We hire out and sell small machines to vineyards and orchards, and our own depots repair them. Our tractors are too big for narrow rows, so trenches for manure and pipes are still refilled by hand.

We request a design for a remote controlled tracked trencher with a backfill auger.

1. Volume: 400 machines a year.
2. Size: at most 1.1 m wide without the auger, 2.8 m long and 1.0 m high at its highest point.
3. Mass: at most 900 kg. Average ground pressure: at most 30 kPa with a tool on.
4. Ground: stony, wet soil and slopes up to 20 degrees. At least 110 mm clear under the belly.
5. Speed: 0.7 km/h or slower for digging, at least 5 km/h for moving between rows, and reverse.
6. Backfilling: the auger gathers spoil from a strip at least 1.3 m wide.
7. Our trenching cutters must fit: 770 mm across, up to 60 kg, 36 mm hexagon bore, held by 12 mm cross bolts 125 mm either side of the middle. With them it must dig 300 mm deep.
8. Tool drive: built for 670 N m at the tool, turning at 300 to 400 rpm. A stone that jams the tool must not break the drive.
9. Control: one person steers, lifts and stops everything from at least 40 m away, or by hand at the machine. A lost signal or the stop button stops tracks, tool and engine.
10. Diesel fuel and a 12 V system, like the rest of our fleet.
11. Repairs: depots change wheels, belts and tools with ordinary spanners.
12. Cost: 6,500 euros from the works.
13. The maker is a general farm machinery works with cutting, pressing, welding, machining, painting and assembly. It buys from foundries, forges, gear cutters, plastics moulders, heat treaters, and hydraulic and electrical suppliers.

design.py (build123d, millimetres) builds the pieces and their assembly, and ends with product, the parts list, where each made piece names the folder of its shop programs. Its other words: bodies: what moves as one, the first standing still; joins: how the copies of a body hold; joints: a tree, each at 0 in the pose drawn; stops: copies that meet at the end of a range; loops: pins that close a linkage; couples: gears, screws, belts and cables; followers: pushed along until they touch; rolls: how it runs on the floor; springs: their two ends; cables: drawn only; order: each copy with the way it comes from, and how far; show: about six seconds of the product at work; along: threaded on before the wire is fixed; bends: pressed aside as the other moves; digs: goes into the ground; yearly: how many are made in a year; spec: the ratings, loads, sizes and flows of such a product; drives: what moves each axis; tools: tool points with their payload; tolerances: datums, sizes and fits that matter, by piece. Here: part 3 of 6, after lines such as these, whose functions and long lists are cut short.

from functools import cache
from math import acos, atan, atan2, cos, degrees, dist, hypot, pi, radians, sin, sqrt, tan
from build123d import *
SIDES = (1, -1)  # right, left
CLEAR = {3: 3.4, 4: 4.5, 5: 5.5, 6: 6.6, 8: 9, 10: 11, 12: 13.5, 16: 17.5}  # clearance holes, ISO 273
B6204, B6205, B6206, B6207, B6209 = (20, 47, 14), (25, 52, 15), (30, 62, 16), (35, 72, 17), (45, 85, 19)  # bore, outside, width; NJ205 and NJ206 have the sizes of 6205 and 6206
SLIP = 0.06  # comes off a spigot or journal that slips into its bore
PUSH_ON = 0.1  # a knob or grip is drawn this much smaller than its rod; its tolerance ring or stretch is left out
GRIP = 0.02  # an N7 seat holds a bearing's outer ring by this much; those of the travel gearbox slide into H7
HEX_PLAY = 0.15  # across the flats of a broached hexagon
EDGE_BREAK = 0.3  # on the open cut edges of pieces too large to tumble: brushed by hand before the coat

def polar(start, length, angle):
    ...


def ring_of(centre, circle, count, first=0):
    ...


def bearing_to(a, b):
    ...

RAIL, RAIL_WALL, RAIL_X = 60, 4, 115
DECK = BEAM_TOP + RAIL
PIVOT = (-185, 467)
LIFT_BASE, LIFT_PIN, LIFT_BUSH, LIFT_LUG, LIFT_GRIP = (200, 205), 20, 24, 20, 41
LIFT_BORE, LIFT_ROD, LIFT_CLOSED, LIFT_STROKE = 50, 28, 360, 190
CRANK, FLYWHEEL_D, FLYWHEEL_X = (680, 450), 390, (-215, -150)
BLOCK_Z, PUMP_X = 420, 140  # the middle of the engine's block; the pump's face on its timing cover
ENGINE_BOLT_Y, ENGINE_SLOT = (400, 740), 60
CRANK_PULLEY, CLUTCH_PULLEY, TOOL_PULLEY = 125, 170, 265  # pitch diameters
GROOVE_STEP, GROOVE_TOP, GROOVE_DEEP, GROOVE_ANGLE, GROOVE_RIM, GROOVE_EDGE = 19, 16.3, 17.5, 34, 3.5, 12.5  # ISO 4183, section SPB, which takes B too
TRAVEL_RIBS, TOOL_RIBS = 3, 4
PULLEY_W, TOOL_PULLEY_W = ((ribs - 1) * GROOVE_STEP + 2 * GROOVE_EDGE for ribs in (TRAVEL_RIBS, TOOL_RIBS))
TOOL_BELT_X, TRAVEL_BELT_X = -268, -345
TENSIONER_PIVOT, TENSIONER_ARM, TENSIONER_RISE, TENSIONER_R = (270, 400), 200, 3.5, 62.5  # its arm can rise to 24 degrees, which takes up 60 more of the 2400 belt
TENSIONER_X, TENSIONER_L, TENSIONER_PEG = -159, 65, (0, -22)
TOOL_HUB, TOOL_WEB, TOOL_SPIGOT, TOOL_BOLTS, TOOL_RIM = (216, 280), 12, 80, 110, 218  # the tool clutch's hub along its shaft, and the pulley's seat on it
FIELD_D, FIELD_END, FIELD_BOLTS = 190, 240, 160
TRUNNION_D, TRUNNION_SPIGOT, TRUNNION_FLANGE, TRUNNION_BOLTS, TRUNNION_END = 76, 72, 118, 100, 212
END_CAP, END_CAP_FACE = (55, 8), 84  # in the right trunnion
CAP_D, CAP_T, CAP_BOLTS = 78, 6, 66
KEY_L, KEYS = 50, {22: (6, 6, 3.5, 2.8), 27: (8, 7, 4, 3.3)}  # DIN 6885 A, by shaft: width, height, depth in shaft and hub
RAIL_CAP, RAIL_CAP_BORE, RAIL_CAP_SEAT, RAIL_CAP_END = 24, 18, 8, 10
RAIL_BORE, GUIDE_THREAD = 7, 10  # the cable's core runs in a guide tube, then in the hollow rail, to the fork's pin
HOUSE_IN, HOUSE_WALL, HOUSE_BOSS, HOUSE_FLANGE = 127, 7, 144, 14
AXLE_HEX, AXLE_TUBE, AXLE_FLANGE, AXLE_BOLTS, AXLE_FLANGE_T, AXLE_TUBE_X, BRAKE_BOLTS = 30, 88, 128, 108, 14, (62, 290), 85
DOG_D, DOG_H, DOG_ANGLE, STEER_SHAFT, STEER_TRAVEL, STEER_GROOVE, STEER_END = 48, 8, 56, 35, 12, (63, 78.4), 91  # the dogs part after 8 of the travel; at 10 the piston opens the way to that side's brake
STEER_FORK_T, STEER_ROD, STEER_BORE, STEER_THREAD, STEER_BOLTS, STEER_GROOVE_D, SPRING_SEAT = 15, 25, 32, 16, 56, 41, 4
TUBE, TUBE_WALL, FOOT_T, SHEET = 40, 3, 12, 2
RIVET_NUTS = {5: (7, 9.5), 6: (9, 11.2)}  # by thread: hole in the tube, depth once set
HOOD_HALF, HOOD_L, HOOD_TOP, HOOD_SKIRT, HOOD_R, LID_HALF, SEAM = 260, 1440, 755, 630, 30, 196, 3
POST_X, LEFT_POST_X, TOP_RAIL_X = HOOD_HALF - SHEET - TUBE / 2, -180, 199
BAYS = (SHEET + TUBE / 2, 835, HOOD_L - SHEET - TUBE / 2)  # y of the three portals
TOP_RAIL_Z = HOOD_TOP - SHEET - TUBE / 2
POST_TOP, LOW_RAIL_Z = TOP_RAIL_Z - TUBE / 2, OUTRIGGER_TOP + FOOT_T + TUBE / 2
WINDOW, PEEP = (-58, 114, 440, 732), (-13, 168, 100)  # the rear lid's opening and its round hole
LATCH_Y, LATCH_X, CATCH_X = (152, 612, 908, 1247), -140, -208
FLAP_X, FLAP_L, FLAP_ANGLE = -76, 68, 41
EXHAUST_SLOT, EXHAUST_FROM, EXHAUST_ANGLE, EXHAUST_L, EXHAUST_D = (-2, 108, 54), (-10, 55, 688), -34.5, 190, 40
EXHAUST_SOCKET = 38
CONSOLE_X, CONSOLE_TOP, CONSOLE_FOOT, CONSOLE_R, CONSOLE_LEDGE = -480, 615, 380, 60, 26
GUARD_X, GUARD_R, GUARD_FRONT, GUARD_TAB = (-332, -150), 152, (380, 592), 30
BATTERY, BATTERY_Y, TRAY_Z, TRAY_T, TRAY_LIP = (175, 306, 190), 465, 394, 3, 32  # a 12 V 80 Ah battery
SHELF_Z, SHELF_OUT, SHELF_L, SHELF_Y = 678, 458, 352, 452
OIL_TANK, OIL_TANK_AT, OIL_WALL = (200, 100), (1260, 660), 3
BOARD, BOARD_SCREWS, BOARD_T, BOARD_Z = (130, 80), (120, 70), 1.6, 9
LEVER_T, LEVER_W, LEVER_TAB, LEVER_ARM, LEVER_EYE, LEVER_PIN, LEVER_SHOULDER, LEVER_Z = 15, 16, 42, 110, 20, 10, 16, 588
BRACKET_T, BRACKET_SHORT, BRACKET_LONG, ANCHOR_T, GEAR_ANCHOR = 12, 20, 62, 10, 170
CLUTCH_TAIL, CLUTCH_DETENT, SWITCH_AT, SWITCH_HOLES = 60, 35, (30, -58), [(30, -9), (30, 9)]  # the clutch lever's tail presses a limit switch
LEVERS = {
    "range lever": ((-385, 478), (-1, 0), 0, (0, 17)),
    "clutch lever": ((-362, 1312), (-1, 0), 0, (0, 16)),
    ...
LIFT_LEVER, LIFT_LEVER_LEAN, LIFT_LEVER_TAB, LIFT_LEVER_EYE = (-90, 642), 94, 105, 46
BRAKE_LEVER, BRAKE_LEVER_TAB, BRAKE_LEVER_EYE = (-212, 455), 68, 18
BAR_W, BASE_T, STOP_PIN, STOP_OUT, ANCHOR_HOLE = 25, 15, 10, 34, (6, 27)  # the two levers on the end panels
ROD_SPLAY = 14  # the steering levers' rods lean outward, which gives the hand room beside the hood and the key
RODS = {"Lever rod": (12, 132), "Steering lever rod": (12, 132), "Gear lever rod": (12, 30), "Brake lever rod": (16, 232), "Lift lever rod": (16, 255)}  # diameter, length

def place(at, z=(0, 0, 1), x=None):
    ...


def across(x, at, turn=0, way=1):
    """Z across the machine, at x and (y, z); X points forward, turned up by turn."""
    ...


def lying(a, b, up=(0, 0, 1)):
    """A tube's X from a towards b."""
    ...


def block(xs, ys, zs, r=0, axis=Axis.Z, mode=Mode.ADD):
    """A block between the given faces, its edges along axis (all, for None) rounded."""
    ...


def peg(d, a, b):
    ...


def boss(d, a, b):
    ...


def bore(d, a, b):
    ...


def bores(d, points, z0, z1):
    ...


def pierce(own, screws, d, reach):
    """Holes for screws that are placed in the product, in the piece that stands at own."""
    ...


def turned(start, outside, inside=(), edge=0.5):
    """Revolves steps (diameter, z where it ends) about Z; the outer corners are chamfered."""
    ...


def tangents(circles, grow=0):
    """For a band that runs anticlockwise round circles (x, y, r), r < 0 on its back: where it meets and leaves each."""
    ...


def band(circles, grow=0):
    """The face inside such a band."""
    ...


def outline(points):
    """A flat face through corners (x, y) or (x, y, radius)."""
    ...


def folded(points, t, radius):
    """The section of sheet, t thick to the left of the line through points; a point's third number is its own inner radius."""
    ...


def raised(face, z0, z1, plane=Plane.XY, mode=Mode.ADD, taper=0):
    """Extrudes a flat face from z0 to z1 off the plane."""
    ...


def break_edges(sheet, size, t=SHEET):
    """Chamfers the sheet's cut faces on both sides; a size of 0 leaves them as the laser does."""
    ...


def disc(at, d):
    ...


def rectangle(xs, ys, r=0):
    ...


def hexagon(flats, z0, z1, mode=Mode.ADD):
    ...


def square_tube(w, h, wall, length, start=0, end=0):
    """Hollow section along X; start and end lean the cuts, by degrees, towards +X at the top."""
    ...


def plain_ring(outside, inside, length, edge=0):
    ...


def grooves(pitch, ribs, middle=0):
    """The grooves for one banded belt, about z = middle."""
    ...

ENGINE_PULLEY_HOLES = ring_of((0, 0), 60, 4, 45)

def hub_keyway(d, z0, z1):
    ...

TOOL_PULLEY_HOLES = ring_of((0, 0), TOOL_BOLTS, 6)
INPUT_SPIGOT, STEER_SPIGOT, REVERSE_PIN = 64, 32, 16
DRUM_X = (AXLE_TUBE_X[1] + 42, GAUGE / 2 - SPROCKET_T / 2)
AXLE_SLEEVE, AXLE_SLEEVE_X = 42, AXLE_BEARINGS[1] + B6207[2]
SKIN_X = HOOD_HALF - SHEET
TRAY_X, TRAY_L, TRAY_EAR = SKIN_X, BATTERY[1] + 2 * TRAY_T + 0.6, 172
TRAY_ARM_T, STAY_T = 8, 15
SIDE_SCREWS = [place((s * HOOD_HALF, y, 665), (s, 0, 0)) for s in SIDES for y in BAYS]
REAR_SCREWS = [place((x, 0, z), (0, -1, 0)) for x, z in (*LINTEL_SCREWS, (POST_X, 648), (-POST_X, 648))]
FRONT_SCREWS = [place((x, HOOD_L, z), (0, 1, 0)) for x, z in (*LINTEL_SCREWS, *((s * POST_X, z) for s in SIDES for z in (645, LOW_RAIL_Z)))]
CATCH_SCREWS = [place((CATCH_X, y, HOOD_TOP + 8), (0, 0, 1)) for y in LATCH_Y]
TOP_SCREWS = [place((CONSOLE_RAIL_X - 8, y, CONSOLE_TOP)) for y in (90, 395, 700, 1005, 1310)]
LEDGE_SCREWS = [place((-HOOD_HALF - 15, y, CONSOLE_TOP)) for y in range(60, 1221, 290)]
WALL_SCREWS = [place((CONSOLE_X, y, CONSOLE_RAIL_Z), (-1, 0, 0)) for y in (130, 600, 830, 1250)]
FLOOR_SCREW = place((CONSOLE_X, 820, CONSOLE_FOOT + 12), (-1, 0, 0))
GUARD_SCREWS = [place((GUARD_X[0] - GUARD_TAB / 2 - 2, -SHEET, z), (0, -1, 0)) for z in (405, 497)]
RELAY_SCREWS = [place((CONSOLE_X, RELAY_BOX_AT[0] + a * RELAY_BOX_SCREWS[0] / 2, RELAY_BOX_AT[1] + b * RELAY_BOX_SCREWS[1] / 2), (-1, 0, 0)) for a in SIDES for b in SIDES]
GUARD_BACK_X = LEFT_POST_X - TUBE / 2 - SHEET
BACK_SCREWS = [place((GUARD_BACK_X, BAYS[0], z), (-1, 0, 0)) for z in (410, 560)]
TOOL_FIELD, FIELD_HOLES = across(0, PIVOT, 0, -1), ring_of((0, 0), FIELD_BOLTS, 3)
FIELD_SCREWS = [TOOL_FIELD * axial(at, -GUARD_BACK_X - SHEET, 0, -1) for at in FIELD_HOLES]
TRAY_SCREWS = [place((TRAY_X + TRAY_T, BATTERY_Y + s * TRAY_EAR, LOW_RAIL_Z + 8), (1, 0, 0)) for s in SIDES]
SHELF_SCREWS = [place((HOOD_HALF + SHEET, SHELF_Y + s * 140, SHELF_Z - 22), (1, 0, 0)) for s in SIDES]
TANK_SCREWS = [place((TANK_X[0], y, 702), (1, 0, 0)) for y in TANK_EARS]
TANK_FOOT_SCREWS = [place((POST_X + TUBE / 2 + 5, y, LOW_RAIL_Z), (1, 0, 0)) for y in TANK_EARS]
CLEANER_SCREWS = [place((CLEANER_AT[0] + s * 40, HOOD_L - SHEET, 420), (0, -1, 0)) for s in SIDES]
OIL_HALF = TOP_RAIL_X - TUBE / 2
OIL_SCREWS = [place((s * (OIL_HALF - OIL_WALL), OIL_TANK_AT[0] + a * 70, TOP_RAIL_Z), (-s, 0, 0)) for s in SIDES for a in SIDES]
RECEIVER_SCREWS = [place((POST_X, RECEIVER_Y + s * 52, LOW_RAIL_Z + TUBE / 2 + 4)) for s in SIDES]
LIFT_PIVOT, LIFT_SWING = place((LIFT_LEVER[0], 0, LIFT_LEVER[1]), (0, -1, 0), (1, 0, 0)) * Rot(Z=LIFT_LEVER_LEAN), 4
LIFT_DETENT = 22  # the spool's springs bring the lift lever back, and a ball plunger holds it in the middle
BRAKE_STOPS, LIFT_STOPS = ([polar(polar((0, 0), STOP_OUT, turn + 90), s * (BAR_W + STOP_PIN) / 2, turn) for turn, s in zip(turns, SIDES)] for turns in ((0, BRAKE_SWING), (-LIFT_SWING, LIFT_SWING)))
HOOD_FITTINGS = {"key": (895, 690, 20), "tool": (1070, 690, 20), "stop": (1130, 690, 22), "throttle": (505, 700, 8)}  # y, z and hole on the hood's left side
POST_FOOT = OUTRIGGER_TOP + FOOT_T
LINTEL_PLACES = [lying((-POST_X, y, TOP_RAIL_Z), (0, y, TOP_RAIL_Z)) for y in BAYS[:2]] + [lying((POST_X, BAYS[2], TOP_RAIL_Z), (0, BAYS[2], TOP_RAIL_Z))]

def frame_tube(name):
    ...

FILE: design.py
def make_corner_stub():
    return frame_tube("Corner stub")


def make_middle_post():
    return frame_tube("Middle post")


def make_right_front_post():
    return frame_tube("Right front post")


def make_left_front_post():
    return frame_tube("Left front post")


def make_left_rear_top_rail():
    return frame_tube("Left rear top rail")


def make_right_rear_top_rail():
    return frame_tube("Right rear top rail")


def make_left_front_top_rail():
    return frame_tube("Left front top rail")


def make_right_front_top_rail():
    return frame_tube("Right front top rail")


def make_battery_rail():
    return frame_tube("Battery rail")


def make_tank_rail():
    return frame_tube("Tank rail")


def make_console_arm():
    return frame_tube("Console arm")


def make_console_rail():
    return frame_tube("Console rail")


def make_lintel():  # mitred to pass under the hood's shoulders
    with BuildPart() as lintel:
        square_tube(TUBE, TUBE, TUBE_WALL, 2 * POST_X, 45, -45)
        pierce(LINTEL_PLACES[0], REAR_SCREWS[:3], RIVET_NUTS[6][0], 12)
    return lintel.part


def make_tray_arm():  # carries the battery tray
    under, face = LOW_RAIL_Z - TUBE / 2 - TRAY_Z, TUBE / 2 + POST_X - TRAY_X
    with BuildPart() as carrier:
        raised(outline([(face - 34, under), (face - 34, under - 16, 6), (face + 30, under - 16, 20), (170, -12, 5), (170, 0), (face, 0), (face, under)]), -TRAY_ARM_T / 2, TRAY_ARM_T / 2)
    return carrier.part


def make_post_foot():
    with BuildPart() as foot:
        raised(rectangle(*[(-TUBE / 2, TUBE / 2)] * 2, 4), 0, FOOT_T)
        bores(12, [(0, 0)], 0, FOOT_T)
    return foot.part


NUTS_M6 = [screw * Pos(Z=-under) for screws, under in ((SIDE_SCREWS + REAR_SCREWS + FRONT_SCREWS + TOP_SCREWS + WALL_SCREWS, SHEET), (TRAY_SCREWS, TRAY_T), (RECEIVER_SCREWS, 4), (TANK_FOOT_SCREWS, 5), (OIL_SCREWS, OIL_WALL), (BACK_SCREWS, SHEET)) for screw in screws]
NUTS_M5 = [screw * Pos(Z=-8 - SHEET) for screw in CATCH_SCREWS]


# ---------------------------------------------------------------- covers
HOOD = Pos(0, 0, HOOD_TOP)
REAR_PANEL = place((0, SHEET, HOOD_TOP), (0, -1, 0), (1, 0, 0))
FRONT_PANEL = place((0, HOOD_L, HOOD_TOP), (0, -1, 0), (1, 0, 0))
CONSOLE = Pos(0, 0, CONSOLE_TOP - SHEET)
LID_Y = [(SHEET + 1, BAYS[1] - 1), (BAYS[1] + 1, HOOD_L - SHEET - 1)]
LATCH_RIVETS = [place((LATCH_X - x, y, HOOD_TOP + 1.5)) for y in LATCH_Y for x in (12, 26)]
INTAKE_END, INTAKE = 330, (190, 575, 44)  # x, z and hole of the air pipe in the front panel
SPARE_HOLES = [(685, 642), (685, 696)]  # in the hood's right side, ahead of the shelf


def make_right_hood_side(edge=EDGE_BREAK):
    with BuildPart() as side:
        raised(folded([(HOOD_HALF, HOOD_SKIRT - HOOD_TOP), (HOOD_HALF, 0), (LID_HALF + SEAM, 0)], SHEET, HOOD_R - SHEET), -SHEET, SHEET - HOOD_L, Plane.XZ)
        break_edges(side, edge)
        pierce(HOOD, SIDE_SCREWS[:3] + SHELF_SCREWS, CLEAR[6], 8)
        pierce(HOOD, TANK_SCREWS, CLEAR[8], 8)
        pierce(HOOD, [place((HOOD_HALF, *at), (1, 0, 0)) for at in SPARE_HOLES], CLEAR[8], 8)
    return side.part


def make_left_hood_side(edge=EDGE_BREAK):
    ledge = CONSOLE_TOP - SHEET - HOOD_TOP
    with BuildPart() as side:
        raised(folded([(-LID_HALF - SEAM, 0), (-HOOD_HALF, 0, HOOD_R - SHEET), (-HOOD_HALF, ledge), (-HOOD_HALF - CONSOLE_LEDGE, ledge)], SHEET, SHEET), -SHEET, SHEET - HOOD_L, Plane.XZ)
        break_edges(side, edge)
        pierce(HOOD, SIDE_SCREWS[3:], CLEAR[6], 8)
        pierce(HOOD, CATCH_SCREWS, CLEAR[5], 12)
        pierce(HOOD, LEDGE_SCREWS, CLEAR[5], 8)
        for y, z, d in HOOD_FITTINGS.values():
            bore(d + 0.4, (-HOOD_HALF - 1, y, z - HOOD_TOP), (-SKIN_X + 1, y, z - HOOD_TOP))
    return side.part


def lid(k, edge, openings=()):
    with BuildPart() as plate:
        raised(rectangle((-LID_HALF, LID_HALF), LID_Y[k], 3), -SHEET, 0)
        for opening in openings:
            raised(opening, -SHEET, 0, mode=Mode.SUBTRACT)
        break_edges(plate, edge)
        pierce(HOOD, LATCH_RIVETS[4 * k:4 * k + 4], 4.1, 6)
    return plate.part


def make_rear_lid(edge=EDGE_BREAK):
    return lid(0, edge, [rectangle(WINDOW[:2], WINDOW[2:], 8), disc(PEEP[:2], PEEP[2])])


def make_front_lid(edge=EDGE_BREAK):
    return lid(1, edge)


def make_rear_panel(edge=EDGE_BREAK):
    skirt, low, fold = HOOD_SKIRT - HOOD_TOP, CONSOLE_TOP - HOOD_TOP, HOOD_SKIRT + 4 - HOOD_TOP
    with BuildPart() as panel:
        rim = [(HOOD_HALF, fold), (HOOD_HALF, 0, HOOD_R), (-HOOD_HALF, 0, HOOD_R), (-HOOD_HALF, low, 2), (GUARD_X[1] + 4, low, 3), (GUARD_X[1] + 4, low - 55, 4), (-103, low - 55, 4), (-103, skirt - 4, 4), (FLAP_X - 5, skirt - 4, 2), (FLAP_X - 5, fold, 2)]
        raised(outline(rim), 0, SHEET)
        flap = polar((skirt, 0), FLAP_L, 180 - FLAP_ANGLE)
        raised(folded([flap, (skirt, 0), (fold + 1, 0)], SHEET, SHEET), FLAP_X, HOOD_HALF, Plane.YZ)
        x0, x1, high = EXHAUST_SLOT
        raised(band([(x, EXHAUST_FROM[2] - HOOD_TOP, high / 2) for x in (x0 + high / 2, x1 - high / 2)]), 0, SHEET, mode=Mode.SUBTRACT)
        break_edges(panel, edge)
        pierce(REAR_PANEL, REAR_SCREWS, CLEAR[6], 4)
        pierce(REAR_PANEL, [LIFT_PIVOT * Pos(0, LIFT_DETENT)], CLEAR[10], 4)
    return panel.part


def make_front_panel(edge=EDGE_BREAK):
    low = POST_FOOT - HOOD_TOP
    with BuildPart() as panel:
        raised(outline([(HOOD_HALF, low, 5), (HOOD_HALF, 0, HOOD_R), (-HOOD_HALF, 0, HOOD_R), (-HOOD_HALF, low, 5)]), 0, SHEET)
        bores(INTAKE[2], [(INTAKE[0], INTAKE[1] - HOOD_TOP)], 0, SHEET)
        break_edges(panel, edge)
        pierce(FRONT_PANEL, FRONT_SCREWS, CLEAR[6], 4)
        pierce(FRONT_PANEL, CLEANER_SCREWS, CLEAR[8], 4)
    return panel.part


HUB_GAP = LEVER_SHOULDER - LEVER_T / 2 - 0.15  # from the bracket's face to the lever's middle


def lever_pivot(name):
    """At the lever's pivot, as drawn: Y up the lever, which leans towards -X when it turns about +Z."""
    at, way, lean, _ = LEVERS[name]
    back = Vector(-way[0], -way[1], 0)
    return place((*at, LEVER_Z), back.cross(Vector(0, 0, 1)), back) * Rot(Z=lean)


def slot_ends(name):
    """How far the slot reaches to each side: its ends are the lever's stops."""
    _, _, lean, swing = LEVERS[name]
    heights = (CONSOLE_TOP - SHEET - LEVER_Z, CONSOLE_TOP - LEVER_Z)
    return [pick(h * tan(radians(lean + a)) + s * LEVER_W / 2 / cos(radians(lean + a)) for h in heights) for a, s, pick in zip(swing, (-1, 1), (min, max))]


def make_console_top(edge=EDGE_BREAK):
    with BuildPart() as top:
        raised(outline([(-HOOD_HALF - SHEET, 0), (-HOOD_HALF - SHEET, HOOD_L), (CONSOLE_X, HOOD_L, 4), (CONSOLE_X, 0, CONSOLE_R)]), 0, SHEET)
        for name, (at, way, *_) in LEVERS.items():
            slot = rectangle(slot_ends(name), (-LEVER_T / 2 - 1, LEVER_T / 2 + 1), 0.8)
            raised(Location((*at, 0), bearing_to((0, 0), way)) * slot, 0, SHEET, mode=Mode.SUBTRACT)
        break_edges(top, edge)
        pierce(CONSOLE, TOP_SCREWS, CLEAR[6], 4)
        pierce(CONSOLE, LEDGE_SCREWS, CLEAR[5], 4)
    return top.part


def make_console_wall(edge=EDGE_BREAK):
    with BuildPart() as wall:
        raised(folded([(-HOOD_HALF - 1, HOOD_L), (CONSOLE_X, HOOD_L), (CONSOLE_X, 0, CONSOLE_R - SHEET), (GUARD_X[0], 0)], SHEET, SHEET), CONSOLE_FOOT - CONSOLE_TOP + SHEET, 0)
        break_edges(wall, edge)
        pierce(CONSOLE, [*WALL_SCREWS, *GUARD_SCREWS, FLOOR_SCREW], CLEAR[6], 6)
        pierce(CONSOLE, RELAY_SCREWS, CLEAR[5], 4)
    return wall.part


FLOOR = Pos(0, 0, CONSOLE_FOOT - 8)
FLOOR_IN, FLOOR_STEP, FLOOR_FLANGE, FLOOR_LIP = (-226, -HOOD_HALF - SHEET), 800, 32, 16  # its inner edge behind and ahead of the step
TROUGH_X, TROUGH_Y, TROUGH_DEEP = -325, (-2, 150, 215), 38  # under the tensioner's roller


def make_console_floor(edge=EDGE_BREAK):  # shuts the belts off from the track and from hands
    wall, front, inset = CONSOLE_X + SHEET, HOOD_L - SHEET, 3 * SHEET
    rear, ramp, level = TROUGH_Y
    with BuildPart() as floor:
        raised(outline([(wall + inset, inset, CONSOLE_R - 8), (TROUGH_X - 3, inset, 2), (TROUGH_X - 3, level + 10), (FLOOR_IN[0], level + 10), (FLOOR_IN[0], FLOOR_STEP, 4),
                        (FLOOR_IN[1] - inset, FLOOR_STEP, 4), (FLOOR_IN[1] - inset, front - inset), (wall + inset, front - inset)]), 0, SHEET)
        raised(folded([(wall, FLOOR_FLANGE), (wall, 0), (wall + 20, 0)], SHEET, SHEET), -CONSOLE_R - inset, 12 - front, Plane.XZ)
        raised(folded([(FLOOR_IN[1] - 20, 0), (FLOOR_IN[1] - SHEET, 0), (FLOOR_IN[1] - SHEET, -FLOOR_LIP)], SHEET, SHEET), -FLOOR_STEP - 12, 12 - front, Plane.XZ)
        raised(folded([(front - 20, 0), (front, 0), (front, FLOOR_FLANGE)], SHEET, SHEET), wall + 12, FLOOR_IN[1] - 12, Plane.YZ)
        raised(folded([(rear, 4), (rear, -TROUGH_DEEP), (ramp, -TROUGH_DEEP), (level, 0), (level + 20, 0)], SHEET, SHEET), TROUGH_X, FLOOR_IN[0], Plane.YZ)
        break_edges(floor, edge)
        pierce(FLOOR, [FLOOR_SCREW], CLEAR[6], 6)
    return floor.part


GUARD = across(GUARD_X[0], PIVOT)
GUARD_SIDE = [(0, 0, GUARD_R), *((-PIVOT[0] - 2 * SHEET - 1, z - PIVOT[1], 0) for z in GUARD_FRONT)]


def make_guard_side(edge=EDGE_BREAK):
    front = -PIVOT[0]
    with BuildPart() as side:
        raised(band(GUARD_SIDE), 0, SHEET)
        raised(folded([(front, -GUARD_TAB), (front, SHEET), (front - 6, SHEET)], SHEET, SHEET), PIVOT[1] - GUARD_FRONT[0] - 4, PIVOT[1] - GUARD_FRONT[1] + 4, Plane.XZ)
        break_edges(side, edge)
        pierce(GUARD, GUARD_SCREWS, CLEAR[6], 4)
    return side.part


GUARD_TOP, GUARD_LOW = tangents(GUARD_SIDE)[0][2:]  # where the rim's straight top and floor leave its arc
RIM_TOP, RIM_FLOOR = (dist(polar((0, 0), GUARD_R, angle), corner[:2]) - 2 for angle, corner in ((GUARD_TOP, GUARD_SIDE[2]), (GUARD_LOW, GUARD_SIDE[1])))
STAY_Z = LEFT_POST_X - GUARD_X[0]
STAY_SCREW = GUARD * place((*polar(polar((0, 0), GUARD_R, GUARD_TOP), 118, GUARD_TOP - 90), STAY_Z), (*polar((0, 0), 1, GUARD_TOP), 0))


def make_guard_stay():  # holds the guard's inner side from the left rear post
    start, post = polar((0, 0), GUARD_R - SHEET, GUARD_TOP), SHEET - PIVOT[0]
    near, far = polar(start, (post - start[0]) / sin(radians(GUARD_TOP)), GUARD_TOP - 90), polar(start, 106, GUARD_TOP - 90)
    with BuildPart() as stay:
        raised(outline([near, far, (*polar(far, -12, GUARD_TOP), 4), (*polar(polar(far, -12, GUARD_TOP), 26, GUARD_TOP - 90), 10), (post, near[1] - 26)]), STAY_Z - STAY_T / 2, STAY_Z + STAY_T / 2)
        pierce(GUARD, [STAY_SCREW], 6, 20)
    return stay.part


def make_guard_rim(edge=EDGE_BREAK):
    with BuildPart() as rim:
        with BuildSketch(Plane.XY.offset(SHEET)):
            with BuildLine():
                arcs = [CenterArc((0, 0), r, GUARD_TOP, GUARD_LOW - GUARD_TOP) for r in (GUARD_R, GUARD_R - SHEET)]
                for end, length, angle in ((0, RIM_TOP, GUARD_TOP - 90), (1, RIM_FLOOR, GUARD_LOW + 90)):
                    outside = PolarLine(arcs[0] @ end, length, angle)
                    inside = PolarLine(arcs[1] @ end, length, angle)
                    Line(outside @ 1, inside @ 1)
            make_face()
        extrude(amount=GUARD_X[1] - GUARD_X[0] - SHEET, dir=(0, 0, 1))
        break_edges(rim, edge)
        pierce(GUARD, [STAY_SCREW], CLEAR[6], 4)
    return rim.part


def make_guard_back(edge=EDGE_BREAK):  # shuts the guard's inner side, and keeps the tool clutch's field from turning
    (near, low, _), (_, high, _) = GUARD_SIDE[1:]
    far, z = TUBE - PIVOT[0], GUARD_BACK_X - GUARD_X[0]
    with BuildPart() as back:
        raised(band([(0, 0, GUARD_R - 4), (near, low + 5, 0), (far - 4, low + 9, 4), (far - 4, high - 9, 4), (near, high - 5, 0)]), z, z + SHEET)
        bores(TRUNNION_D + 6, [(0, 0)], z, z + SHEET)
        break_edges(back, edge)
        pierce(GUARD, BACK_SCREWS, CLEAR[6], 4)
        pierce(GUARD, FIELD_SCREWS, CLEAR[8], 4)
    return back.part


TRAY = Pos(TRAY_X, BATTERY_Y, TRAY_Z)
BATTERY_X, CLAMP_T = TRAY_T, 12
TRAY_W = BATTERY_X + BATTERY[0] + 2 + TRAY_T
TRAY_BACK = 180  # ends below the battery's lid, clear of the leads
CLAMP_Z = (TRAY_T + 21, TRAY_T + BATTERY[2] + 9)  # over the foot ledge outside, over the lid inside
CLAMP_SCREWS = [TRAY * place((x, 0, z), (s, 0, 0), (0, s, 0)) for x, z, s in zip((TRAY_W, 0), CLAMP_Z, SIDES)]
TERMINALS = [TRAY * Pos(BATTERY_X + 35, s * 125, TRAY_T + BATTERY[2]) for s in SIDES]


def make_battery_tray(edge=EDGE_BREAK):
    side = TRAY_L / 2 - 3 * TRAY_T
    with BuildPart() as tray:
        raised(folded([(0, TRAY_BACK), (0, 0), (TRAY_W, 0), (TRAY_W, TRAY_LIP + 6)], TRAY_T, TRAY_T), -side, side, Plane.XZ)
        raised(folded([(-TRAY_L / 2, TRAY_LIP), (-TRAY_L / 2, 0), (TRAY_L / 2, 0), (TRAY_L / 2, TRAY_LIP)], TRAY_T, TRAY_T), 4 * TRAY_T, TRAY_W - 4 * TRAY_T, Plane.YZ)
        block((0, TRAY_T), (-TRAY_EAR - 11, TRAY_EAR + 11), (7, 40), 4, Axis.X)
        block((0, TRAY_T), (-30, 30), (TRAY_BACK - 10, CLAMP_Z[1] + 16), 5, Axis.X)
        break_edges(tray, edge, TRAY_T)
        pierce(TRAY, TRAY_SCREWS, CLEAR[6], 5)
        for x, z in zip((TRAY_W - TRAY_T, 0), CLAMP_Z):  # slots: the clamps are set to the battery
            raised(band([(0, z + s * 2.5, CLEAR[8] / 2) for s in SIDES]), x, x + TRAY_T, Plane.YZ, Mode.SUBTRACT)
    return tray.part


def make_battery_clamp():
    with BuildPart() as clamp:
        raised(rectangle((-30, 30), (-9, 12), 3), 0, CLAMP_T)
        bores(8, [(0, 0)], 0, CLAMP_T)
    return clamp.part


SHELF = Pos(HOOD_HALF, SHELF_Y, SHELF_Z)


def make_battery_shelf(edge=EDGE_BREAK):
    out = SHELF_OUT - HOOD_HALF
    with BuildPart() as shelf:
        raised(folded([(out, -26), (out, 0), (0, 0), (0, -36)], SHEET, SHEET), -SHELF_L / 2, SHELF_L / 2, Plane.XZ)
        break_edges(shelf, edge)
        pierce(SHELF, SHELF_SCREWS, CLEAR[6], 4)
        bore(CLEAR[8], (out - SHEET, SHELF_L / 2 - 14, -15), (out, SHELF_L / 2 - 14, -15))
    return shelf.part


OIL = lying((OIL_WALL - OIL_HALF, *OIL_TANK_AT), (0, *OIL_TANK_AT))
OIL_PORTS = [OIL * place((x, y, s * OIL_TANK[1] / 2), (0, 0, s)) for x, y, s in ((174, 20, 1), (319, 70, -1))] + [OIL * place((34, -OIL_TANK[0] / 2, 15), (0, -1, 0))]  # filler, suction, return
PORT_BOSS, OIL_WAY = 12, 14
OIL_FITTINGS = [p * Pos(Z=PORT_BOSS) for p in OIL_PORTS]


def make_oil_tank_shell():  # 6 litres for the hydraulics
    with BuildPart() as shell:
        square_tube(*OIL_TANK, 4, 2 * (OIL_HALF - OIL_WALL))
        pierce(OIL, OIL_PORTS, OIL_WAY, 6)
    return shell.part


def make_port_boss():
    return plain_ring(32, 16, PORT_BOSS)


def make_oil_tank_end():
    ear = TOP_RAIL_Z - OIL_TANK_AT[1]
    with BuildPart() as end:
        raised(rectangle((-OIL_TANK[0] / 2 - 4, OIL_TANK[0] / 2 + 4), (-OIL_TANK[1] / 2 - 4, ear + 12), 6), 0, OIL_WALL)
        bores(CLEAR[6], [(s * 70, ear) for s in SIDES], 0, OIL_WALL)
    return end.part


EXHAUST_WAY = (*polar((0, 0), 1, EXHAUST_ANGLE), 0)
TAIL_PIPE = place(EXHAUST_FROM, EXHAUST_WAY, (0, 0, 1))
PIPE_SCREW = TAIL_PIPE * place((-EXHAUST_D / 2, 0, 12), (-1, 0, 0))


def make_tail_pipe():
    with BuildPart() as pipe:
        turned(0, [(EXHAUST_D, EXHAUST_L + 20)], [(EXHAUST_SOCKET, 27), (EXHAUST_D - 3, EXHAUST_L + 20)], 0)
        raised(outline([(-30, EXHAUST_L - 30 * tan(radians(30))), (30, EXHAUST_L + 30 * tan(radians(30))), (30, EXHAUST_L + 60), (-30, EXHAUST_L + 60)]), -30, 30, Plane.XZ, Mode.SUBTRACT)
        pierce(TAIL_PIPE, [PIPE_SCREW], CLEAR[6], 4)
    return pipe.part


# ---------------------------------------------------------------- hand levers
def lever_hub(wide, tab, holes, arm=0, seats=()):
    """A bar from the pivot up to its rod; holes are (diameter, height), seats take a detent's ball."""
    with BuildPart() as hub:
        raised(band([(0, 0, 11), (0, -arm, 8)]) if arm else disc((0, 0), max(wide, 22)), -LEVER_T / 2, LEVER_T / 2)
        block((-wide / 2, wide / 2), (0, tab), (-LEVER_T / 2, LEVER_T / 2))
        for d, high in [(LEVER_PIN + 0.1, 0), *holes]:
            bores(d, [(0, high)], -LEVER_T, LEVER_T)
        for at in seats:
            bores(5, [at], -LEVER_T, LEVER_T)
    return hub.part


def make_short_lever_hub():
    return lever_hub(LEVER_W, LEVER_TAB, [(5, LEVER_EYE)])


def make_long_lever_hub():
    return lever_hub(LEVER_W, LEVER_TAB, [(5, -LEVER_ARM)], LEVER_ARM)


CLUTCH_SEATS = [polar((0, 0), CLUTCH_DETENT, s * LEVERS["clutch lever"][3][1] / 2 - 90) for s in SIDES]  # in, out


def make_clutch_lever_hub():
    return lever_hub(LEVER_W, LEVER_TAB, [], CLUTCH_TAIL, CLUTCH_SEATS)


def make_brake_lever_hub():
    return lever_hub(BAR_W, BRAKE_LEVER_TAB, [(6, BRAKE_LEVER_EYE)])


def make_lift_lever_hub():
    return lever_hub(BAR_W, LIFT_LEVER_TAB, [(5, LIFT_LEVER_EYE), (5, LIFT_DETENT)])


def lever_rod(d, length):
    return plain_ring(d, 0, length)


def make_lever_rod():
    return lever_rod(*RODS["Lever rod"])


def make_steering_lever_rod():
    d, length = RODS["Steering lever rod"]
    with BuildPart() as rod:
        boss(d, (0, 0, -d), (0, 0, length))
        split(bisect_by=Plane(Rot(Y=ROD_SPLAY)))
    return rod.part


def make_gear_lever_rod():
    return lever_rod(*RODS["Gear lever rod"])


def make_brake_lever_rod():
    return lever_rod(*RODS["Brake lever rod"])


LIFT_ROD_WALL = 2


def make_lift_lever_rod():  # a tube: lying level, it weighs on its detent
    d, length = RODS["Lift lever rod"]
    return plain_ring(d, d - 2 * LIFT_ROD_WALL, length)


def make_lever_bracket():
    top = CONSOLE_TOP - SHEET - LEVER_Z
    with BuildPart() as bracket:
        raised(outline([(-BRACKET_SHORT, top), (-BRACKET_SHORT, 0), (-8, -11, 8), (BRACKET_LONG, -11), (BRACKET_LONG, top)]), -BRACKET_T, 0)
        bores(8, [(0, 0)], -BRACKET_T, 0)
    return bracket.part


def make_clutch_lever_bracket():  # carries the lever, its detent and its switch
    top, (x, y) = CONSOLE_TOP - SHEET - LEVER_Z, SWITCH_AT
    with BuildPart() as bracket:
        raised(outline([(-BRACKET_SHORT, top), (-BRACKET_SHORT, -40, 10), (x - 10, y - 18, 10), (x + 42, y - 18, 5), (x + 42, top)]), -BRACKET_T, 0)
        bores(8, [(0, 0)], -BRACKET_T, 0)
        bores(10, CLUTCH_SEATS[:1], -BRACKET_T, 0)
        bores(4, [(x + u, y + v) for u, v in SWITCH_HOLES], -BRACKET_T, 0)
    return bracket.part


def anchor(xs, ys, d, holes):
    """The seat of control cables' conduits, each set by its two nuts."""
    with BuildPart() as plate:
        raised(rectangle(xs, ys, 2), 0, ANCHOR_T)
        bores(d, holes, 0, ANCHOR_T)
    return plate.part


def make_long_cable_anchor():
    return anchor((-BRACKET_T, 22), (-LEVER_ARM - 14, CONSOLE_TOP - SHEET - LEVER_Z), CLEAR[8], [(HUB_GAP, -LEVER_ARM)])


STEER_LEVERS = [LEVERS[f"{hand} steering lever"][0] for hand in ("right", "left")]
STEER_MIDDLE, STEER_CABLE_Z = [sum(v) / 2 for v in zip(*STEER_LEVERS)], LEVER_Z + LEVER_EYE - 2


def make_steering_cable_anchor():  # each steering lever pulls the hand override of its valve
    return anchor((-38, 38), (-10, CONSOLE_TOP - SHEET - STEER_CABLE_Z), CLEAR[6], [(x - STEER_MIDDLE[0], 0) for x, _ in STEER_LEVERS])


def make_panel_cable_anchor():
    return anchor((-15, 15), (0, ANCHOR_HOLE[1] + 9), CLEAR[6], [(s * ANCHOR_HOLE[0], ANCHOR_HOLE[1]) for s in SIDES])


def lever_base(circles, stops):
    raised(band(circles), 0, BASE_T)
    bores(8, [(0, 0)], 0, BASE_T)
    bores(STOP_PIN - GRIP, stops, 0, BASE_T)


def make_brake_lever_base():
    with BuildPart() as base:
        lever_base([(40, -10, 8), (40, 10, 8), *((*at, 12) for at in BRAKE_STOPS)], BRAKE_STOPS)
    return base.part


def make_lift_lever_base():
    with BuildPart() as base:
        lever_base([(0, 0, 12), *((*at, 12) for at in LIFT_STOPS)], LIFT_STOPS)
        bores(10, [(0, LIFT_DETENT)], 0, BASE_T)
    return base.part


def make_driver_board():  # seven coil drivers, for the valves, the run solenoid and both clutches
    with BuildPart() as board:
        raised(rectangle(*((-v / 2, v / 2) for v in BOARD), 2), 0, BOARD_T)
        bores(3.2, [(a * BOARD_SCREWS[0] / 2, b * BOARD_SCREWS[1] / 2) for a in SIDES for b in SIDES], 0, BOARD_T)
    return board.part


# ---------------------------------------------------------------- standard parts
HEXAGON = {5: (8, 3.5, 4.7), 6: (10, 4, 5.2), 8: (13, 5.3, 6.8), 10: (16, 6.4, 8.4), 12: (18, 7.5, 10.8), 16: (24, 10, 14.8)}  # across flats, head, nut
WELD_NUT = (10, 4)
PAN = {3: (5.6, 2.4), 4: (8, 3.1), 5: (9.5, 3.7), 6: (12, 4.6)}


@cache
def bolt(d, length):  # ISO 4017
    with BuildPart() as screw:
        hexagon(HEXAGON[d][0], 0, HEXAGON[d][1])
        boss(d, (0, 0, 0), (0, 0, -length))
    return screw.part


@cache
def cap_screw(d, length):  # ISO 4762
    with BuildPart() as screw:
        turned(-length, [(d, 0), ({6: 10, 8: 13, 10: 16, 12: 18, 16: 24}[d], d)])
        hexagon({6: 5, 8: 6, 10: 8, 12: 10, 16: 14}[d], d / 2, d, Mode.SUBTRACT)
    return screw.part


def set_screw(d, length):  # ISO 4026
    with BuildPart() as screw:
        turned(-length, [(d, 0)])
        hexagon(d / 2, -3, 0, Mode.SUBTRACT)
    return screw.part


@cache
def pan_screw(d, length):  # ISO 7045
    head, high = PAN[d]
    with BuildPart() as screw:
        turned(-length, [(d, 0), (head, high)], edge=0)
        fillet(screw.edges().group_by(Axis.Z)[-1], high / 2)
        for x, y in ((d / 2, d / 10), (d / 10, d / 2)):
            block((-x, x), (-y, y), (high / 2, high), mode=Mode.SUBTRACT)
    return screw.part


@cache
def nut(d):  # ISO 4032
    with BuildPart() as piece:
        hexagon(HEXAGON[d][0], 0, HEXAGON[d][2])
        bores(d, [(0, 0)], 0, 2 * d)
    return piece.part


def weld_nut():  # DIN 929, M5
    with BuildPart() as piece:
        hexagon(WELD_NUT[0], 0, WELD_NUT[1])
        bores(5, [(0, 0)], 0, WELD_NUT[1])
    return piece.part

def rivet_nut(d):  # as set; its reduced head, which sinks flush into the wall, is left out
    hole, deep = RIVET_NUTS[d]
    with BuildPart() as piece:
        turned(-deep, [(hole, -TUBE_WALL - 1.5), (1.35 * hole, -TUBE_WALL), (hole, 0)], [(d, -TUBE_WALL - 1.5), (1.2 * d, 0)], 0)
    return piece.part


def race(size):
    return 0.32 * (size[1] - size[0])


@cache
def inner_ring(size):
    return plain_ring(size[0] + race(size), size[0], size[2], 0.8)


@cache
def outer_ring(size):
    with BuildPart() as ring:
        turned(0, [(size[1], size[2])], [(size[1] - race(size), 0.3), (size[0] + race(size) + 0.1, size[2] - 0.3), (size[1] - race(size), size[2])], 0.8)
    return ring.part


def shaft_seal(d, outside, width):
    with BuildPart() as seal:
        turned(0, [(outside, width)], [(d, width / 2), (outside - 4, width)], 0)
    return seal.part


def make_end_cap():  # z = 0 at its outer face
    outside, width = END_CAP
    with BuildPart() as cap:
        turned(0, [(outside, width)], [(0, 2), (outside - 4, width)], 0)
    return cap.part


def make_key(d):
    with BuildPart() as key:
        with BuildSketch():
            SlotOverall(KEY_L, KEYS[d][0])
        extrude(amount=KEYS[d][1])
        chamfer(key.edges().group_by(Axis.Z)[0] + key.edges().group_by(Axis.Z)[-1], 0.3)
    return key.part


def make_rivet():
    with BuildPart() as rivet:
        turned(-5.5, [(6, -3.5), (4, 0), (8, 1.3)], edge=0)
    return rivet.part


def make_circlip():  # DIN 471, sprung into its groove
    inner, gap, lug, hole = 9.5, 3.6, 4, 2
    middle = (gap + lug) / 2
    with BuildPart() as ring:
        with BuildSketch() as flat:
            with Locations((0, 0.52)):
                Circle(inner + 2.08)
            with Locations((-middle, -0.6 * inner), (middle, -0.6 * inner)):
                Rectangle(lug, inner + lug, align=(Align.CENTER, Align.MAX))
            Circle(inner + lug, mode=Mode.INTERSECT)
            Circle(inner, mode=Mode.SUBTRACT)
            Rectangle(gap, inner + 2 * lug, align=(Align.CENTER, Align.MAX), mode=Mode.SUBTRACT)
            fillet(flat.vertices(), 0.39)
        extrude(amount=1.2)
        bores(hole, [(s * middle, -sqrt((inner + lug - hole) ** 2 - middle**2)) for s in SIDES], 0, 2)
    return ring.part


PIVOT_SCREW, CABLE_SCREW = (LEVER_PIN, 8, 13, 16, 7), (8, 6, 11, 13, 5.5)


def shoulder_screw(d, thread, long, head, high):  # ISO 7379
    with BuildPart() as screw:
        turned(-LEVER_SHOULDER - long, [(thread, -LEVER_SHOULDER), (d, 0), (head, high)], edge=0)
        hexagon(d / 2, high / 2, high, Mode.SUBTRACT)
    return screw.part


def make_ball_plunger():  # z = 0 at the sleeve's nose
    with BuildPart() as plunger:
        turned(-19, [(10, 0)], edge=0.8)
        bores(5.9, [(0, 0)], -0.36, 0)
        bores(6.1, [(0, 0)], -11.76, -0.36)
        block((-5, 5), (-0.8, 0.8), (-19, -17), mode=Mode.SUBTRACT)
    return plunger.part


def make_plunger_ball():
    with BuildPart() as ball:
        with Locations((0, 0, -1)):
            Sphere(3)
    return ball.part


def make_ball_knob(rod):  # push-on; z = 0 at the rod's end
    with BuildPart() as knob:
        Sphere(17)
        bore(rod - PUSH_ON, (0, 0, 0), (0, 0, -20))
        block((-12, 12), (-12, 12), (-20, -13), mode=Mode.SUBTRACT)
    return knob.part


def lever_grip(rod):
    with BuildPart() as grip:
        turned(-58, [(rod + 9, 8)], [(rod - PUSH_ON, 0), (0, 8)], 0)
        fillet(grip.edges().group_by(Axis.Z)[-1], 7)
    return grip.part


def fitting(head, high):
    """A plug or a hose union with an M16 x 1.5 stud."""
    with BuildPart() as union:
        hexagon(22, 0, 8)
        boss(16, (0, 0, 0), (0, 0, -12))
        boss(head, (0, 0, 0), (0, 0, high))
    return union.part


def make_drain_plug():  # DIN 908
    with BuildPart() as plug:
        turned(-12, [(12, 0), (17, 3)])
        hexagon(6, -4, 3, Mode.SUBTRACT)
    return plug.part


# ---------------------------------------------------------------- bought units
ENGINE, CRANK_UP = Pos(0, CRANK[0], BLOCK_Z), CRANK[1] - BLOCK_Z
PUMP_HOLES = ring_of((0, 0), CAP_BOLTS, 2)
PUMP_THREADS = [((PUMP_X, 0, CRANK_UP + up), (PUMP_X - 14, 0, CRANK_UP + up)) for up, _ in PUMP_HOLES]
SUMP, HEAD_Y, HOPPER_Z, SPOUT = DECK - BLOCK_Z, (-590, -430), 170, (30, -80, 316)
SILENCER_AT = (114, 650)
FEED_PUMP, FEED_PUMP_D, FEED_PORT = (175, 535, 405), 50, 38  # draws the fuel when a slope puts the tank below the injection pump; its ports lie so far ahead and behind


def make_engine_block():
    """A horizontal single-cylinder diesel, from the middle of its block under the crankshaft; the head points to the rear."""
    with BuildPart() as engine:
        block((-RAIL_X - 28, RAIL_X + 28), (-315, 95), (SUMP, SUMP + 32), 12)
        raised(outline([(-330, SUMP + 20), (130, SUMP + 20, 20), (205, -70, 40), (205, 110, 50), (130, HOPPER_Z, 20), (-330, HOPPER_Z, 10)]), -105, 105, Plane.YZ)
        block((-88, 88), (HEAD_Y[1], -320), (-88, 100), 25, Axis.Y)
        block((-95, 95), (HEAD_Y[1] - 90, HEAD_Y[1]), (-92, 100), 20, Axis.Y)
        block((-66, 66), (HEAD_Y[0], HEAD_Y[1] - 70), (-55, 80), 18, None)  # rocker cover
        raised(band([(20, 0, 125), (-190, 40, 80)]), 105, PUMP_X, Plane.YZ)  # timing cover, with the governor
        boss(150, (-105, 0, CRANK_UP), (FLYWHEEL_X[1] + 4, 0, CRANK_UP))
        boss(84, (-135, -245, 95), (-100, -245, 95))
        boss(90, (100, -250, -100), (200, -250, -100))  # starter
        boss(44, (100, -315, -72), (175, -315, -72))
        boss(70, (135, -480, -70), (135, -480, 40))  # fuel filter
        boss(24, (90, -480, 0), (135, -480, 0))
        x, y, z = Vector(FEED_PUMP) - ENGINE.position
        boss(FEED_PUMP_D, (PUMP_X, y, z), (x + 12, y, z))  # fuel feed pump, on the camshaft
        boss(12, (x, y - FEED_PORT, z), (x, y + FEED_PORT, z))
        elbow = [(80, -395, 60), (150, -395, 60), (INTAKE[0], -395, INTAKE[1] - BLOCK_Z), (INTAKE[0], INTAKE_END - CRANK[0], INTAKE[1] - BLOCK_Z)]
        add([peg(40, a, b) for a, b in zip(elbow, elbow[1:])] + [Solid.make_sphere(21, Plane(at)) for at in elbow[1:3]])  # intake
        boss(36, (130, -240, 60), (130, -330, 60))  # injection pump and its run solenoid
        boss(30, (0, -510, 60), (0, -510, 135))  # injector, under the lid's round hole
        for s in SIDES:
            for y in ENGINE_BOLT_Y:
                bore(16, (s * RAIL_X, y - CRANK[0], SUMP), (s * RAIL_X, y - CRANK[0], SUMP + 26))
        bore(70.2, (-200, 0, CRANK_UP), (90, 0, CRANK_UP))
        bore(B6205[1], (90, 0, CRANK_UP), (PUMP_X, 0, CRANK_UP))
        for ends in PUMP_THREADS:
            bore(6, *ends)
    return engine.part


def make_crankshaft():  # with its flywheel; z runs to the left
    inner, outer = -FLYWHEEL_X[1], -FLYWHEEL_X[0]
    with BuildPart() as crank:
        turned(2 - PUMP_X, [(40, -89.8), (70, inner), (FLYWHEEL_D, outer), (40 - SLIP, outer + 10)], edge=2)
        block((-20, 20), (-4.1, 4.1), (-PUMP_X, 12 - PUMP_X), mode=Mode.SUBTRACT)  # takes the pump's tang
        revolve(Plane.XZ * rectangle((80, FLYWHEEL_D / 2 - 45), (outer - 25, outer + 8), 6), Axis.Z, mode=Mode.SUBTRACT)
        bores(12, ENGINE_PULLEY_HOLES, outer - 24, outer)
    return crank.part


def make_water_hopper():
    x, y, z = SPOUT
    with BuildPart() as hopper:
        block((-100, 120), (-290, 110), (HOPPER_Z, 285), 22, None)
        block((-80, 100), (-270, 90), (HOPPER_Z, HOPPER_Z + 30))
        raised(rectangle((x + 4, 108), (y - 110, y + 80), 24), 280, z + 22, taper=12)
        boss(36, (x - 22, y, z), (x + 40, y, z))
        boss(12, (x + 45, y, z), (x + 45, y, z + 34))
    return hopper.part


def make_steam_hose():
    x, y, z = SPOUT
    with BuildPart() as hose:
        with BuildLine(Plane.XZ.offset(-y)):
            stub = Line((x + 2, z), (x - 24, z))
            bend = JernArc(stub @ 1, (-1, 0, 0), 46, -74)
            Line(bend @ 1, bend @ 1 + (bend % 1) * 138)
        with BuildSketch(Plane((x + 2, y, z), z_dir=(1, 0, 0))):
            Circle(22)
            Circle(18, mode=Mode.SUBTRACT)
        sweep()
    return hose.part


def make_hose_clip():
    with BuildPart() as clip:
        turned(0, [(46, 12)], [(44, 12)], 0)
        block((22.5, 31), (-10, 10), (0, 12), 2)
    return clip.part


def make_silencer():  # with its elbow down to the head
    (y, z), (ox, oy, oz) = SILENCER_AT, EXHAUST_FROM
    with BuildPart() as silencer:
        boss(96, (-75, y, z), (150, y, z))
        fillet(silencer.edges().filter_by(GeomType.CIRCLE), 10)
        boss(46, (140, y, z), (185, y, z))
        add(Solid.make_sphere(24, Plane((185, y, z))))
        boss(46, (185, y, z), (185, y, 520))
        add(Solid.make_sphere(24, Plane((185, y, 520))))
        boss(46, (185, y, 520), (70, 200, 548))
        block((20, 92), (165, 235), (BLOCK_Z + 100, 560), 10)
        boss(EXHAUST_SOCKET - 0.2, (ox, oy, oz), (*polar((ox, oy), 25, EXHAUST_ANGLE), oz))
        pierce(Pos(), [PIPE_SCREW], 6, 14)
        boss(EXHAUST_D + 2, (*polar((ox, oy), -70, EXHAUST_ANGLE), oz), (ox, oy, oz))
    return silencer.part


def make_clutch_pulley():  # electromagnetic, drawn engaged: pulley, its bearing, armature and hub are one solid
    with BuildPart() as pulley:
        turned(-PULLEY_W / 2, [(CLUTCH_PULLEY + 2 * GROOVE_RIM, PULLEY_W / 2)], [(22, PULLEY_W / 2)], 1)
        grooves(CLUTCH_PULLEY, TRAVEL_RIBS)
        hub_keyway(22, -PULLEY_W, PULLEY_W)
    return pulley.part


COLLAR_SCREW = place((0, -45, -22), (0, -1, 0))


def make_clutch_field():  # the coil and the spring brake, on the input housing
    with BuildPart() as field:
        turned(-30, [(92, -14), (120, 8.3)], [(66.1, 0), (46, 8.3)])
        pierce(Pos(), [COLLAR_SCREW * Pos(Z=1)], 8, 15)
    return field.part


TOOL_SEAT = -TOOL_BELT_X - TOOL_WEB / 2


def make_tool_clutch():  # electromagnetic, drawn engaged: the keyed rotor and the armature that carries the pulley on its own bearings are one solid
    with BuildPart() as clutch:
        turned(TOOL_HUB[0], [(50, FIELD_END + 0.3), (FIELD_D + 10, TOOL_SEAT), (TOOL_SPIGOT - SLIP, TOOL_HUB[1] - 3), (50, TOOL_HUB[1])], [(27, TOOL_HUB[1])])
        hub_keyway(27, *TOOL_HUB)
        bores(8, TOOL_PULLEY_HOLES, TOOL_SEAT - 16, TOOL_SEAT)
    return clutch.part


def make_tool_clutch_field():  # the coil and the spring brake; it rides on the rotor's hub
    with BuildPart() as field:
        turned(-GUARD_BACK_X, [(FIELD_D, FIELD_END)], [(TRUNNION_D + 6, TOOL_HUB[0]), (50.1, FIELD_END)], 1)
        bores(8, FIELD_HOLES, -GUARD_BACK_X, 18 - GUARD_BACK_X)
    return field.part


def cable_guide(travel):
    """The end fitting of a push-pull cable: its tube reaches through the cap into the rail."""
    with BuildPart() as guide:
        turned(travel[0] - travel[1] - RAIL_CAP_END - 10, [(RAIL_BORE - 0.6, 1 - RAIL_CAP_END), (GUIDE_THREAD, 0)], edge=0.3)
        hexagon(14, 0, 6)
        bores(5.2, [(0, 0)], -200, 6)
    return guide.part


def make_pump_body():
    with BuildPart() as pump:
        turned(-1.8, [(B6205[1] - 0.1, 0), (CAP_D + 2, 10)], [(44, 0), (0, 10)])
        block((-25, 25), (-44, 44), (10, 72), 14)
        for s in SIDES:
            boss(22, (0, 0, 45), (0, s * 58, 45))
        bores(CLEAR[6], ring_of((0, 0), CAP_BOLTS, 2), 0, 10)
        bores(16.1, [(0, 0)], 0, 40)
    return pump.part


def make_pump_shaft():
    with BuildPart() as shaft:
        turned(-1, [(16, 39.9)])
        block((-7, 7), (-4, 4), (-11, 0))
    return shaft.part


FORK_Z, STEER_ROD_END = STEER_GROOVE[0] + 0.2, HOUSE_BOSS + 80
STEER_PISTON, STEER_PORTS = (HOUSE_BOSS + 34, HOUSE_BOSS + 50), (HOUSE_BOSS + 29, HOUSE_BOSS + 45)  # ports: from the valve, to the brake


def make_steering_cylinder():  # single acting; its long nose and its far end guide the rod, which is the fork's rail
    nose, floor = FORK_Z + STEER_FORK_T + STEER_TRAVEL + 2, STEER_ROD_END + STEER_TRAVEL
    with BuildPart() as body:
        turned(nose, [(STEER_SPIGOT - SLIP, HOUSE_BOSS), (42, floor + 4)], [(STEER_ROD + 0.1, STEER_PISTON[0]), (STEER_BORE, STEER_PISTON[1] + STEER_TRAVEL), (STEER_ROD + 0.1, floor + 1), (16, floor + 4)])
        raised(band([(0, 0, 21.5), (STEER_BOLTS / 2, 0, 8), (0, 0, 21.5), (-STEER_BOLTS / 2, 0, 8)]), HOUSE_BOSS, HOUSE_BOSS + 6)
        bores(STEER_ROD + 0.1, [(0, 0)], HOUSE_BOSS, HOUSE_BOSS + 6)
        bores(CLEAR[6], ring_of((0, 0), STEER_BOLTS, 2), HOUSE_BOSS, HOUSE_BOSS + 6)
        for z in STEER_PORTS:
            boss(14, (0, 18, z), (0, 28, z))
    return body.part


def make_steering_rod():  # its cone finds the fork's hole, and a key in its far end screws it home on thread lock
    with BuildPart() as rod:
        turned(FORK_Z - 4, [(STEER_THREAD - 3, FORK_Z), (STEER_THREAD, FORK_Z + STEER_FORK_T), (STEER_ROD, STEER_PISTON[0]), (STEER_BORE - 0.1, STEER_PISTON[1]), (STEER_ROD, STEER_ROD_END)], edge=0)
        chamfer(rod.edges().group_by(Axis.Z)[0], 3.5)
        hexagon(12, STEER_ROD_END - 12, STEER_ROD_END, Mode.SUBTRACT)
    return rod.part


def make_brake_plate():  # with its shoes, wheel cylinder and parking cam
    start = AXLE_TUBE_X[1]
    with BuildPart() as plate:
        turned(start, [(110, start + 6), (101.6, start + 36)], [(AXLE_SLEEVE + 4, start + 6), (97, start + 36)], 0)
        block((-18, 18), (49, 72), (start - 6, start + 5), 4)
        bore(99, (0, 0, start - 6), (0, 0, start))
        bores(CLEAR[6], ring_of((0, 0), BRAKE_BOLTS, 4, 45), start, start + 6)
    return plate.part


def make_brake_drum():
    web, end = DRUM_X
    with BuildPart() as drum:
        turned(AXLE_TUBE_X[1] + 7, [(110, web + 6), (48, end)], [(102, web), (0, end)])
        hexagon(AXLE_HEX + HEX_PLAY, web, end, Mode.SUBTRACT)
        bores(14, ring_of((0, 0), BRAKE_BOLTS, 4, 45), web, web + 6)
    return drum.part


def clevis(z, way):
    """A fork end on a cylinder along Z, its pin along Y."""
    half = LIFT_LUG / 2 + 0.5
    for s in SIDES:
        raised(band([(0, z, 20), (way * 20, z + way * 32, 0), (-way * 20, z + way * 32, 0)]), s * half, s * (half + 10), Plane.XZ)
    block((-20, 20), (-half - 10, half + 10), (z + way * 32, z + way * 42))
    bore(LIFT_PIN, (0, -30, z), (0, 30, z))


LIFT_FLOOR, LIFT_PISTON, LIFT_GLAND = 52, 30, 314
LIFT_PORTS = (62, 275)


def make_lift_barrel():  # Z from the front pin
    with BuildPart() as barrel:
        turned(40, [(LIFT_BORE + 10, LIFT_GLAND)], [(0, LIFT_FLOOR), (LIFT_BORE, LIFT_FLOOR + LIFT_PISTON + LIFT_STROKE), (LIFT_ROD + 0.1, LIFT_GLAND)], 1)
        clevis(0, 1)
        for z in LIFT_PORTS:
            boss(22, (0, 27, z), (0, 46, z))
    return barrel.part


def make_lift_rod():  # drawn closed
    with BuildPart() as rod:
        turned(LIFT_FLOOR, [(LIFT_BORE - 0.1, LIFT_FLOOR + LIFT_PISTON), (LIFT_ROD, LIFT_CLOSED - 40)], edge=0)
        clevis(LIFT_CLOSED, -1)
    return rod.part


VALVE_PORTS = {"lower": ((30, 35, 16), (1, 0, 0)), "raise": ((30, 35, -16), (1, 0, 0)), "right": ((0, 85, -35), (0, 0, -1)), "left": ((0, 135, -35), (0, 0, -1)),
               "tank": ((-12, 165, 16), (0, 1, 0)), "pump": ((12, 165, -16), (0, 1, 0))}
PORT_L = 16


def make_valve_bank():  # lift, left and right steering; the coils are wired to one plug on top. Y runs forward from the mounting face
    with BuildPart() as valve:
        block((-30, 30), (0, 165), (-35, 35), 4, Axis.Y)
        for y in (35, 85, 135):
            boss(38, (0, y, 35), (0, y, 92))
        boss(38, (0, 35, -35), (0, 35, -85))
        block((-14, 14), (20, 150), (92, 112), 3, Axis.Y)
        for at, out in VALVE_PORTS.values():
            boss(18, at, tuple(Vector(at) + Vector(out) * PORT_L))
        for s in SIDES:
            bore(8, (0, 0, s * 20), (0, 20, s * 20))
    return valve.part


def make_tensioner_arm():  # a coil-sprung arm, from the face of its foot; a peg keeps the foot from turning. It is drawn standing
    roller, reach, half = polar((0, 0), TENSIONER_ARM, 180 - TENSIONER_RISE), TOOL_BELT_X - TENSIONER_X, TOOL_PULLEY_W / 2 + 0.2
    with BuildPart() as arm:
        boss(64, (0, 0, 0), (0, 0, 10 - TENSIONER_L))
        boss(8.5, (*TENSIONER_PEG, 0), (*TENSIONER_PEG, 10))
        raised(band([(0, 0, 26), (*roller, 18)]), -TENSIONER_L, 10 - TENSIONER_L)
        boss(20, (*roller, -TENSIONER_L), (*roller, reach - half))
        boss(30, (*roller, -TENSIONER_L), (*roller, reach + half))
        boss(30, (*roller, reach - half), (*roller, reach - half - 3))
        bores(12.5, [(0, 0)], -TENSIONER_L, 0)
    return arm.part


def make_tensioner_roller():
    return plain_ring(2 * TENSIONER_R, 20.1, TOOL_PULLEY_W, 1)
